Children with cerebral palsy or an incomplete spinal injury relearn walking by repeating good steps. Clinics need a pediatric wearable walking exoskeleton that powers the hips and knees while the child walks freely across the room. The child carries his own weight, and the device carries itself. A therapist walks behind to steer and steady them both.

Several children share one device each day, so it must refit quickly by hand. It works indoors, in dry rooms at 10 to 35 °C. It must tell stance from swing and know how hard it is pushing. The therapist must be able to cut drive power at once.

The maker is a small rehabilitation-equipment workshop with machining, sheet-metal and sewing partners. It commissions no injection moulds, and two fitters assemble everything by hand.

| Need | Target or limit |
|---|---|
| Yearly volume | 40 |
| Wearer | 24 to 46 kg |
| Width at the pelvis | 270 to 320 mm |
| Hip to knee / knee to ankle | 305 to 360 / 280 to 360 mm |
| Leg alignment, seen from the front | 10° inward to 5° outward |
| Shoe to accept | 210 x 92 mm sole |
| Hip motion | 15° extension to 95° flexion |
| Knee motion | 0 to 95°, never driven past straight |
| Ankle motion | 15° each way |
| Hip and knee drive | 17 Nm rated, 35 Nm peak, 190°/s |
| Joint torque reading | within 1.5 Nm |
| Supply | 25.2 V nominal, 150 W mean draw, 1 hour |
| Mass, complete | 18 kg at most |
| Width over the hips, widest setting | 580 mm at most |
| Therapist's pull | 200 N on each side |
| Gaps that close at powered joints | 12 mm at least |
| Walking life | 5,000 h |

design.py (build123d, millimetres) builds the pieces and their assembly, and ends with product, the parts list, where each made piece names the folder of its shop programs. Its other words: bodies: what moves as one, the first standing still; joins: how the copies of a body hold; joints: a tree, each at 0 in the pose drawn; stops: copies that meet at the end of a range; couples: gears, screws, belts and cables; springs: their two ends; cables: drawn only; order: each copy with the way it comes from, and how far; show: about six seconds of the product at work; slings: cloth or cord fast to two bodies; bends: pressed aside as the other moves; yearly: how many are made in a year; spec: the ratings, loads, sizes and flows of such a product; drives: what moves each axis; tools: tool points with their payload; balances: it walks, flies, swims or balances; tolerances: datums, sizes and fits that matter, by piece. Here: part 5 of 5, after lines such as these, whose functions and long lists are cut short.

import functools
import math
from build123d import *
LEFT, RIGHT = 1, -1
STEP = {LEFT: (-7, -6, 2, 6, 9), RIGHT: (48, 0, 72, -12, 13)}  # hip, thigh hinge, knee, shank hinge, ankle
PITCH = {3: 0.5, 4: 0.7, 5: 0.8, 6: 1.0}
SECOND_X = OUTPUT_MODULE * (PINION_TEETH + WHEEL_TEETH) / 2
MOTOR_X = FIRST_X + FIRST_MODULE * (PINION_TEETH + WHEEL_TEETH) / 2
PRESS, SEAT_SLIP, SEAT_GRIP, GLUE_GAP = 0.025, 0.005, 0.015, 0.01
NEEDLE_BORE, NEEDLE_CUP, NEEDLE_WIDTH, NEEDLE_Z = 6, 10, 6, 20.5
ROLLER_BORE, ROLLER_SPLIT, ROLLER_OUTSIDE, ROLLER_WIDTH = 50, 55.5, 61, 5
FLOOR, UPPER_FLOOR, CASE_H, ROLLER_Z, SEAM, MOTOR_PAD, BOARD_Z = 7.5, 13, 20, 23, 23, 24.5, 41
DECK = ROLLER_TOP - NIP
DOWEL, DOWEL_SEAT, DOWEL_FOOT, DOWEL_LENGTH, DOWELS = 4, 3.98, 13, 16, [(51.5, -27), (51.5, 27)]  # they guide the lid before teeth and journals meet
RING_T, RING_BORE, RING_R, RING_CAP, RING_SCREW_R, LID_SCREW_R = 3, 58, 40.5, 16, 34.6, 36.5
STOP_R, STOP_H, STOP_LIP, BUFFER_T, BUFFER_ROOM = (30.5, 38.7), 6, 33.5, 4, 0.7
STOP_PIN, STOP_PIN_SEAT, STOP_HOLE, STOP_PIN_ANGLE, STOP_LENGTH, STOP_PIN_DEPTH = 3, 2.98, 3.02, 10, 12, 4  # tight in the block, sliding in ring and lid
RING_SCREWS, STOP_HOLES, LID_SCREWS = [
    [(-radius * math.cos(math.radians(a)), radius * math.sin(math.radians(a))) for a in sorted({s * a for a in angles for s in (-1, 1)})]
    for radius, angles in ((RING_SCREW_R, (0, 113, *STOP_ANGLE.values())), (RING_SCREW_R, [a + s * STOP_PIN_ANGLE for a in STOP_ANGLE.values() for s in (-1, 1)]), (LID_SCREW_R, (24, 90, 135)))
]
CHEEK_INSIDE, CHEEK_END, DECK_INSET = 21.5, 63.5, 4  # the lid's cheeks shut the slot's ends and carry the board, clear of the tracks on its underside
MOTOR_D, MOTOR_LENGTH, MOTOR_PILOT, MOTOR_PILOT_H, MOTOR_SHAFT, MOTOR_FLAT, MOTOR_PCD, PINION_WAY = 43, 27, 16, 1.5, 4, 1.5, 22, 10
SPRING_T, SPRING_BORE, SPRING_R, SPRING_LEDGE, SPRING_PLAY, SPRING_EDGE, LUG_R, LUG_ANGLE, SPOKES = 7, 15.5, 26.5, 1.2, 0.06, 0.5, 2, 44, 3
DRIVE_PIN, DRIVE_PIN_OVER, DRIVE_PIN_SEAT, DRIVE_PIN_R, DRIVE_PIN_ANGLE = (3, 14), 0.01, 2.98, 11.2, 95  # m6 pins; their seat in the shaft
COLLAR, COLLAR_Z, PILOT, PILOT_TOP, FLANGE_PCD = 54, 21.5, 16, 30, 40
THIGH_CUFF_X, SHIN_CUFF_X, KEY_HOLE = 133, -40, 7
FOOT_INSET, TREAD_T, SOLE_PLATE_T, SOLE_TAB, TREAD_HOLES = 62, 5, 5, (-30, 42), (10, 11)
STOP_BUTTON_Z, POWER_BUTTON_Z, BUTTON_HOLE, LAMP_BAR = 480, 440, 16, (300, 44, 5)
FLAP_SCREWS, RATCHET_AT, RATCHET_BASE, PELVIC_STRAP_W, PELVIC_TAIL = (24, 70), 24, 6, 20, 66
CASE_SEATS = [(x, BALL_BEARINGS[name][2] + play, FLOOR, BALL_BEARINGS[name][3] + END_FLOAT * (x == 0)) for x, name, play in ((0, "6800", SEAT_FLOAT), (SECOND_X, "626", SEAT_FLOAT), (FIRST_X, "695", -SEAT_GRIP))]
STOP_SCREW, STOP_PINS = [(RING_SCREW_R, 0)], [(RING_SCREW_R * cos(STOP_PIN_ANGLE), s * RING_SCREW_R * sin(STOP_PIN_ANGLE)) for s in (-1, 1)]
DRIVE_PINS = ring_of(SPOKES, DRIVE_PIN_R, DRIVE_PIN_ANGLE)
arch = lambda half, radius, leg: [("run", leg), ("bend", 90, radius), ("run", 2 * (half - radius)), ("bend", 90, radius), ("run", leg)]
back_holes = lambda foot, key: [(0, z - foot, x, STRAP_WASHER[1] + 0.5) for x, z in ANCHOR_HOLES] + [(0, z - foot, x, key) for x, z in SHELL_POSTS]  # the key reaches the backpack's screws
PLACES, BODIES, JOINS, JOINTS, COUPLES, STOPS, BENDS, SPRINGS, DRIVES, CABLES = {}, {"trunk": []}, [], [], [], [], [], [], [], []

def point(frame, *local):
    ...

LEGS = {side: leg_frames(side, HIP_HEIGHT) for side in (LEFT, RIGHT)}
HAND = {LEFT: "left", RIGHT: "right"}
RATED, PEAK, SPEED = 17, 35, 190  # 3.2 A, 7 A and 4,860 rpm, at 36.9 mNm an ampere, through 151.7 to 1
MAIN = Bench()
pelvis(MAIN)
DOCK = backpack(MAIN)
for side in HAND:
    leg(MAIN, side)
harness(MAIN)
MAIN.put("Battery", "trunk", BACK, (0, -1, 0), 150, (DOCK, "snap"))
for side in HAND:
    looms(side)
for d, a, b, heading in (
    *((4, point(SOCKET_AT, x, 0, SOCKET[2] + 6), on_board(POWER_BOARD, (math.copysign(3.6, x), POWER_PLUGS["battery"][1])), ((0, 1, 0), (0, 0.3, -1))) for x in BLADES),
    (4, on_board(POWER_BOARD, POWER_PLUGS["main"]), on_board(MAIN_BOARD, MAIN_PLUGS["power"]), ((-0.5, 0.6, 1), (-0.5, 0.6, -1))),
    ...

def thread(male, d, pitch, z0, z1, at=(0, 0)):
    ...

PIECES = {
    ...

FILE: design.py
    "Ratchet buckle": {"bought": "ratchet buckle for 20 mm webbing, with M4 steel nut", "material": "PA6", "finish": "black plastic", "grams": 28, "threads": [thread(False, 4, PITCH[4], 0, -RATCHET_BASE, (RATCHET_AT - 10, 0))]},
    "Belt buckle": {"bought": "quick-release buckle for 50 mm webbing, adjustable at both ends", "material": "acetal (POM)", "finish": "black plastic", "grams": 34},
    "Chest buckle": {"bought": "side-release buckle for 20 mm webbing, adjustable at both ends", "material": "acetal (POM)", "finish": "#303236 plastic", "grams": 9},
    "Ladder lock": {"bought": "ladder lock buckle for 25 mm webbing", "material": "acetal (POM)", "finish": "#303236 plastic", "grams": 5},
    "Strap slider": {"bought": "sternum strap slider clip 20 x 25", "material": "acetal (POM)", "finish": "#303236 plastic", "grams": 3},
    "Battery": {"bought": "lithium-ion battery pack 25.2 V (29.4 V charged) 170 Wh with protection, thermistor and spring catch", "material": "PC", "finish": "#9a9890 plastic", "grams": 1050},
    "Battery socket": {"bought": "blade battery socket 30 A", "material": "PBT-GF30", "finish": "black plastic", "grams": 8},
    "Socket blade": {"bought": "blade battery socket 30 A", "material": "brass", "finish": "brass", "grams": 2},
    "Angle sensor": {"bought": "Hall-effect angle sensor chip AS5047D, 14 bit", "material": "PBT-GF30", "finish": "black plastic", "grams": 0.06},
    "Stop button": {"bought": "emergency stop button 16 mm, latching, 2 NC 24 V 3 A", "material": "PC", "finish": "#e0281e plastic", "grams": 24, "threads": [thread(True, BUTTON_HOLE, 1, 0, -14)]},
    "Power button": {"bought": "latching push button switch 16 mm 24 V 3 A", "material": "stainless steel 304", "finish": "#2f6fd0 plastic", "grams": 16, "threads": [thread(True, BUTTON_HOLE, 1, 0, -14)]},
    "Panel nut": {"bought": "panel nut M16 x 1", "material": "brass", "finish": "chrome", "grams": 3, "threads": [thread(False, BUTTON_HOLE, 1, 0, 3)]},
    "Lamp bar": {"bought": "LED light bar module 5 V 0.3 W", "material": "PC", "finish": "#38a8e8 plastic", "grams": 5},
}


def stride(side, hip, knee, ankle):
    """Joint values for a leg at these anatomical angles."""
    now = STEP[side]
    return {f"{HAND[side]} hip": hip - now[0], f"{HAND[side]} knee": knee - now[2], f"{HAND[side]} ankle": ankle - now[4]}


HEEL_STRIKE, STANCE, PUSH_OFF, SWING = (26, 6, -2), (-7, 2, 9), (-17, 34, 4), (48, 72, 13)
GAIT = [(PUSH_OFF, HEEL_STRIKE), (SWING, STANCE), (HEEL_STRIKE, PUSH_OFF), (STANCE, (70, 90, 10)), (STANCE, SWING)]

WEARER = [("Thigh cuff", "knee", (THIGH_CUFF_X, 0, -FOOT_INSET), 3.5), ("Shin cuff", "shank", (SHIN_CUFF_X, 0, -FOOT_INSET), 1.6), ("Foot plate", "foot", (0, 0, TREAD_T), 0.5)]  # thigh, shank and foot of a child of 35 kg; the drives assist, and hold a limp leg level only with their peak torque

def located(points, z, d, position):
    """Holes that are held H7, within a zone of this diameter."""
    return [{"at": [round(x, 3), round(y, 3), z], "d": d, "size": "H7", "position": position} for x, y in points]


def drawing(face, register, clock, *features):
    return {"general": "ISO 2768-mK", "datums": [[round(v, 3) for v in at] for at in (face, register, clock)], "features": sum(features, [])}


# Each piece's pin holes and the seats that they line up are finished in one set-up, and measured from each other
MOTOR_SEAT, BORED, REAMED, JIG_REAMED, JIG_GROUND = 0.04, 0.03, 0.02, 0.012, 0.008
TOLERANCES = {
    "Gear case": drawing((CHEEK_END, 25, CASE_H), (0, 0, FLOOR - 2), (*DOWELS[0], CASE_H - 2), located(DOWELS, CASE_H - 2, DOWEL_SEAT, REAMED), *[located([(x, 0)], FLOOR - 2, d, BORED) for x, d, *_ in CASE_SEATS]),
    "Case lid": drawing(
        (CHEEK_END, 25, CASE_H), (0, 0, ROLLER_Z + 2), (*DOWELS[0], CASE_H + 2),
        located(DOWELS, CASE_H + 2, DOWEL + 0.02, BORED), located([(0, 0)], ROLLER_Z + 2, ROLLER_OUTSIDE + SEAT_SLIP, BORED), located([(SECOND_X, 0)], ROLLER_Z, NEEDLE_CUP - PRESS, BORED),
        located([(MOTOR_X, 0)], MOTOR_PAD - 1, MOTOR_PILOT + 0.03, MOTOR_SEAT), located(STOP_HOLES, DECK - 2, STOP_HOLE, REAMED),
    ),
    "Clamp ring": drawing((0, RING_SCREW_R, 0), (*STOP_HOLES[0], RING_T / 2), (*STOP_HOLES[-1], RING_T / 2), located(STOP_HOLES, RING_T / 2, STOP_HOLE, REAMED)),
    "Stop block": drawing((STOP_R[1] - 1, 0, 0), *[(*p, STOP_H / 2) for p in STOP_PINS], located(STOP_PINS, STOP_H / 2, STOP_PIN_SEAT, REAMED)),
    "Output shaft": drawing(((COLLAR + ROLLER_BORE) / 4, 0, ROLLER_Z), (ROLLER_BORE / 2, 0, ROLLER_Z + 2), (*DRIVE_PINS[0], ROLLER_Z), located(DRIVE_PINS, ROLLER_Z, DRIVE_PIN_SEAT, JIG_REAMED)),
    "Torque spring": drawing((SPRING_R - 1, 0, 0), *[(*p, SPRING_T / 2) for p in DRIVE_PINS[:2]], located(DRIVE_PINS, SPRING_T / 2, DRIVE_PIN[0], JIG_GROUND)),
}

product = {
    "name": "Pediatric walking exoskeleton",
    "yearly": 40,
    "pieces": PIECES,
    "bodies": BODIES,
    "joins": JOINS,
    "joints": JOINTS,
    "stops": STOPS,
    "bends": BENDS,
    "springs": SPRINGS,
    "couples": COUPLES,
    "drives": DRIVES,
    "slings": [["Pelvic strap-1", "left pelvic arm", "right pelvic arm"]],
    "cables": CABLES,
    "tolerances": TOLERANCES,
    "order": MAIN.steps,
    "tools": [{"on": f"{piece}-{k + 1}", "at": point(LEGS[side][frame], *at), "payload_kg": kg} for k, side in enumerate(HAND) for piece, frame, at, kg in WEARER],
    "balances": True,  # it walks; the wearer and his helper keep the balance
    "show": [{"move": stride(LEFT, *left) | stride(RIGHT, *right), "seconds": 1.2} for left, right in GAIT],
    "spec": {
        "grams": 15800,  # an estimate
        "volts": 25.2,
        "watts": 150,
        "run_hours": 1,
        "loads": [{"joint": axis["joint"], "newton_metres": PEAK} for axis in DRIVES] + [{"on": f"Handle grip-{k}", "newtons": 200, "way": [0, 0, 1]} for k in (1, 2)],
    },
}
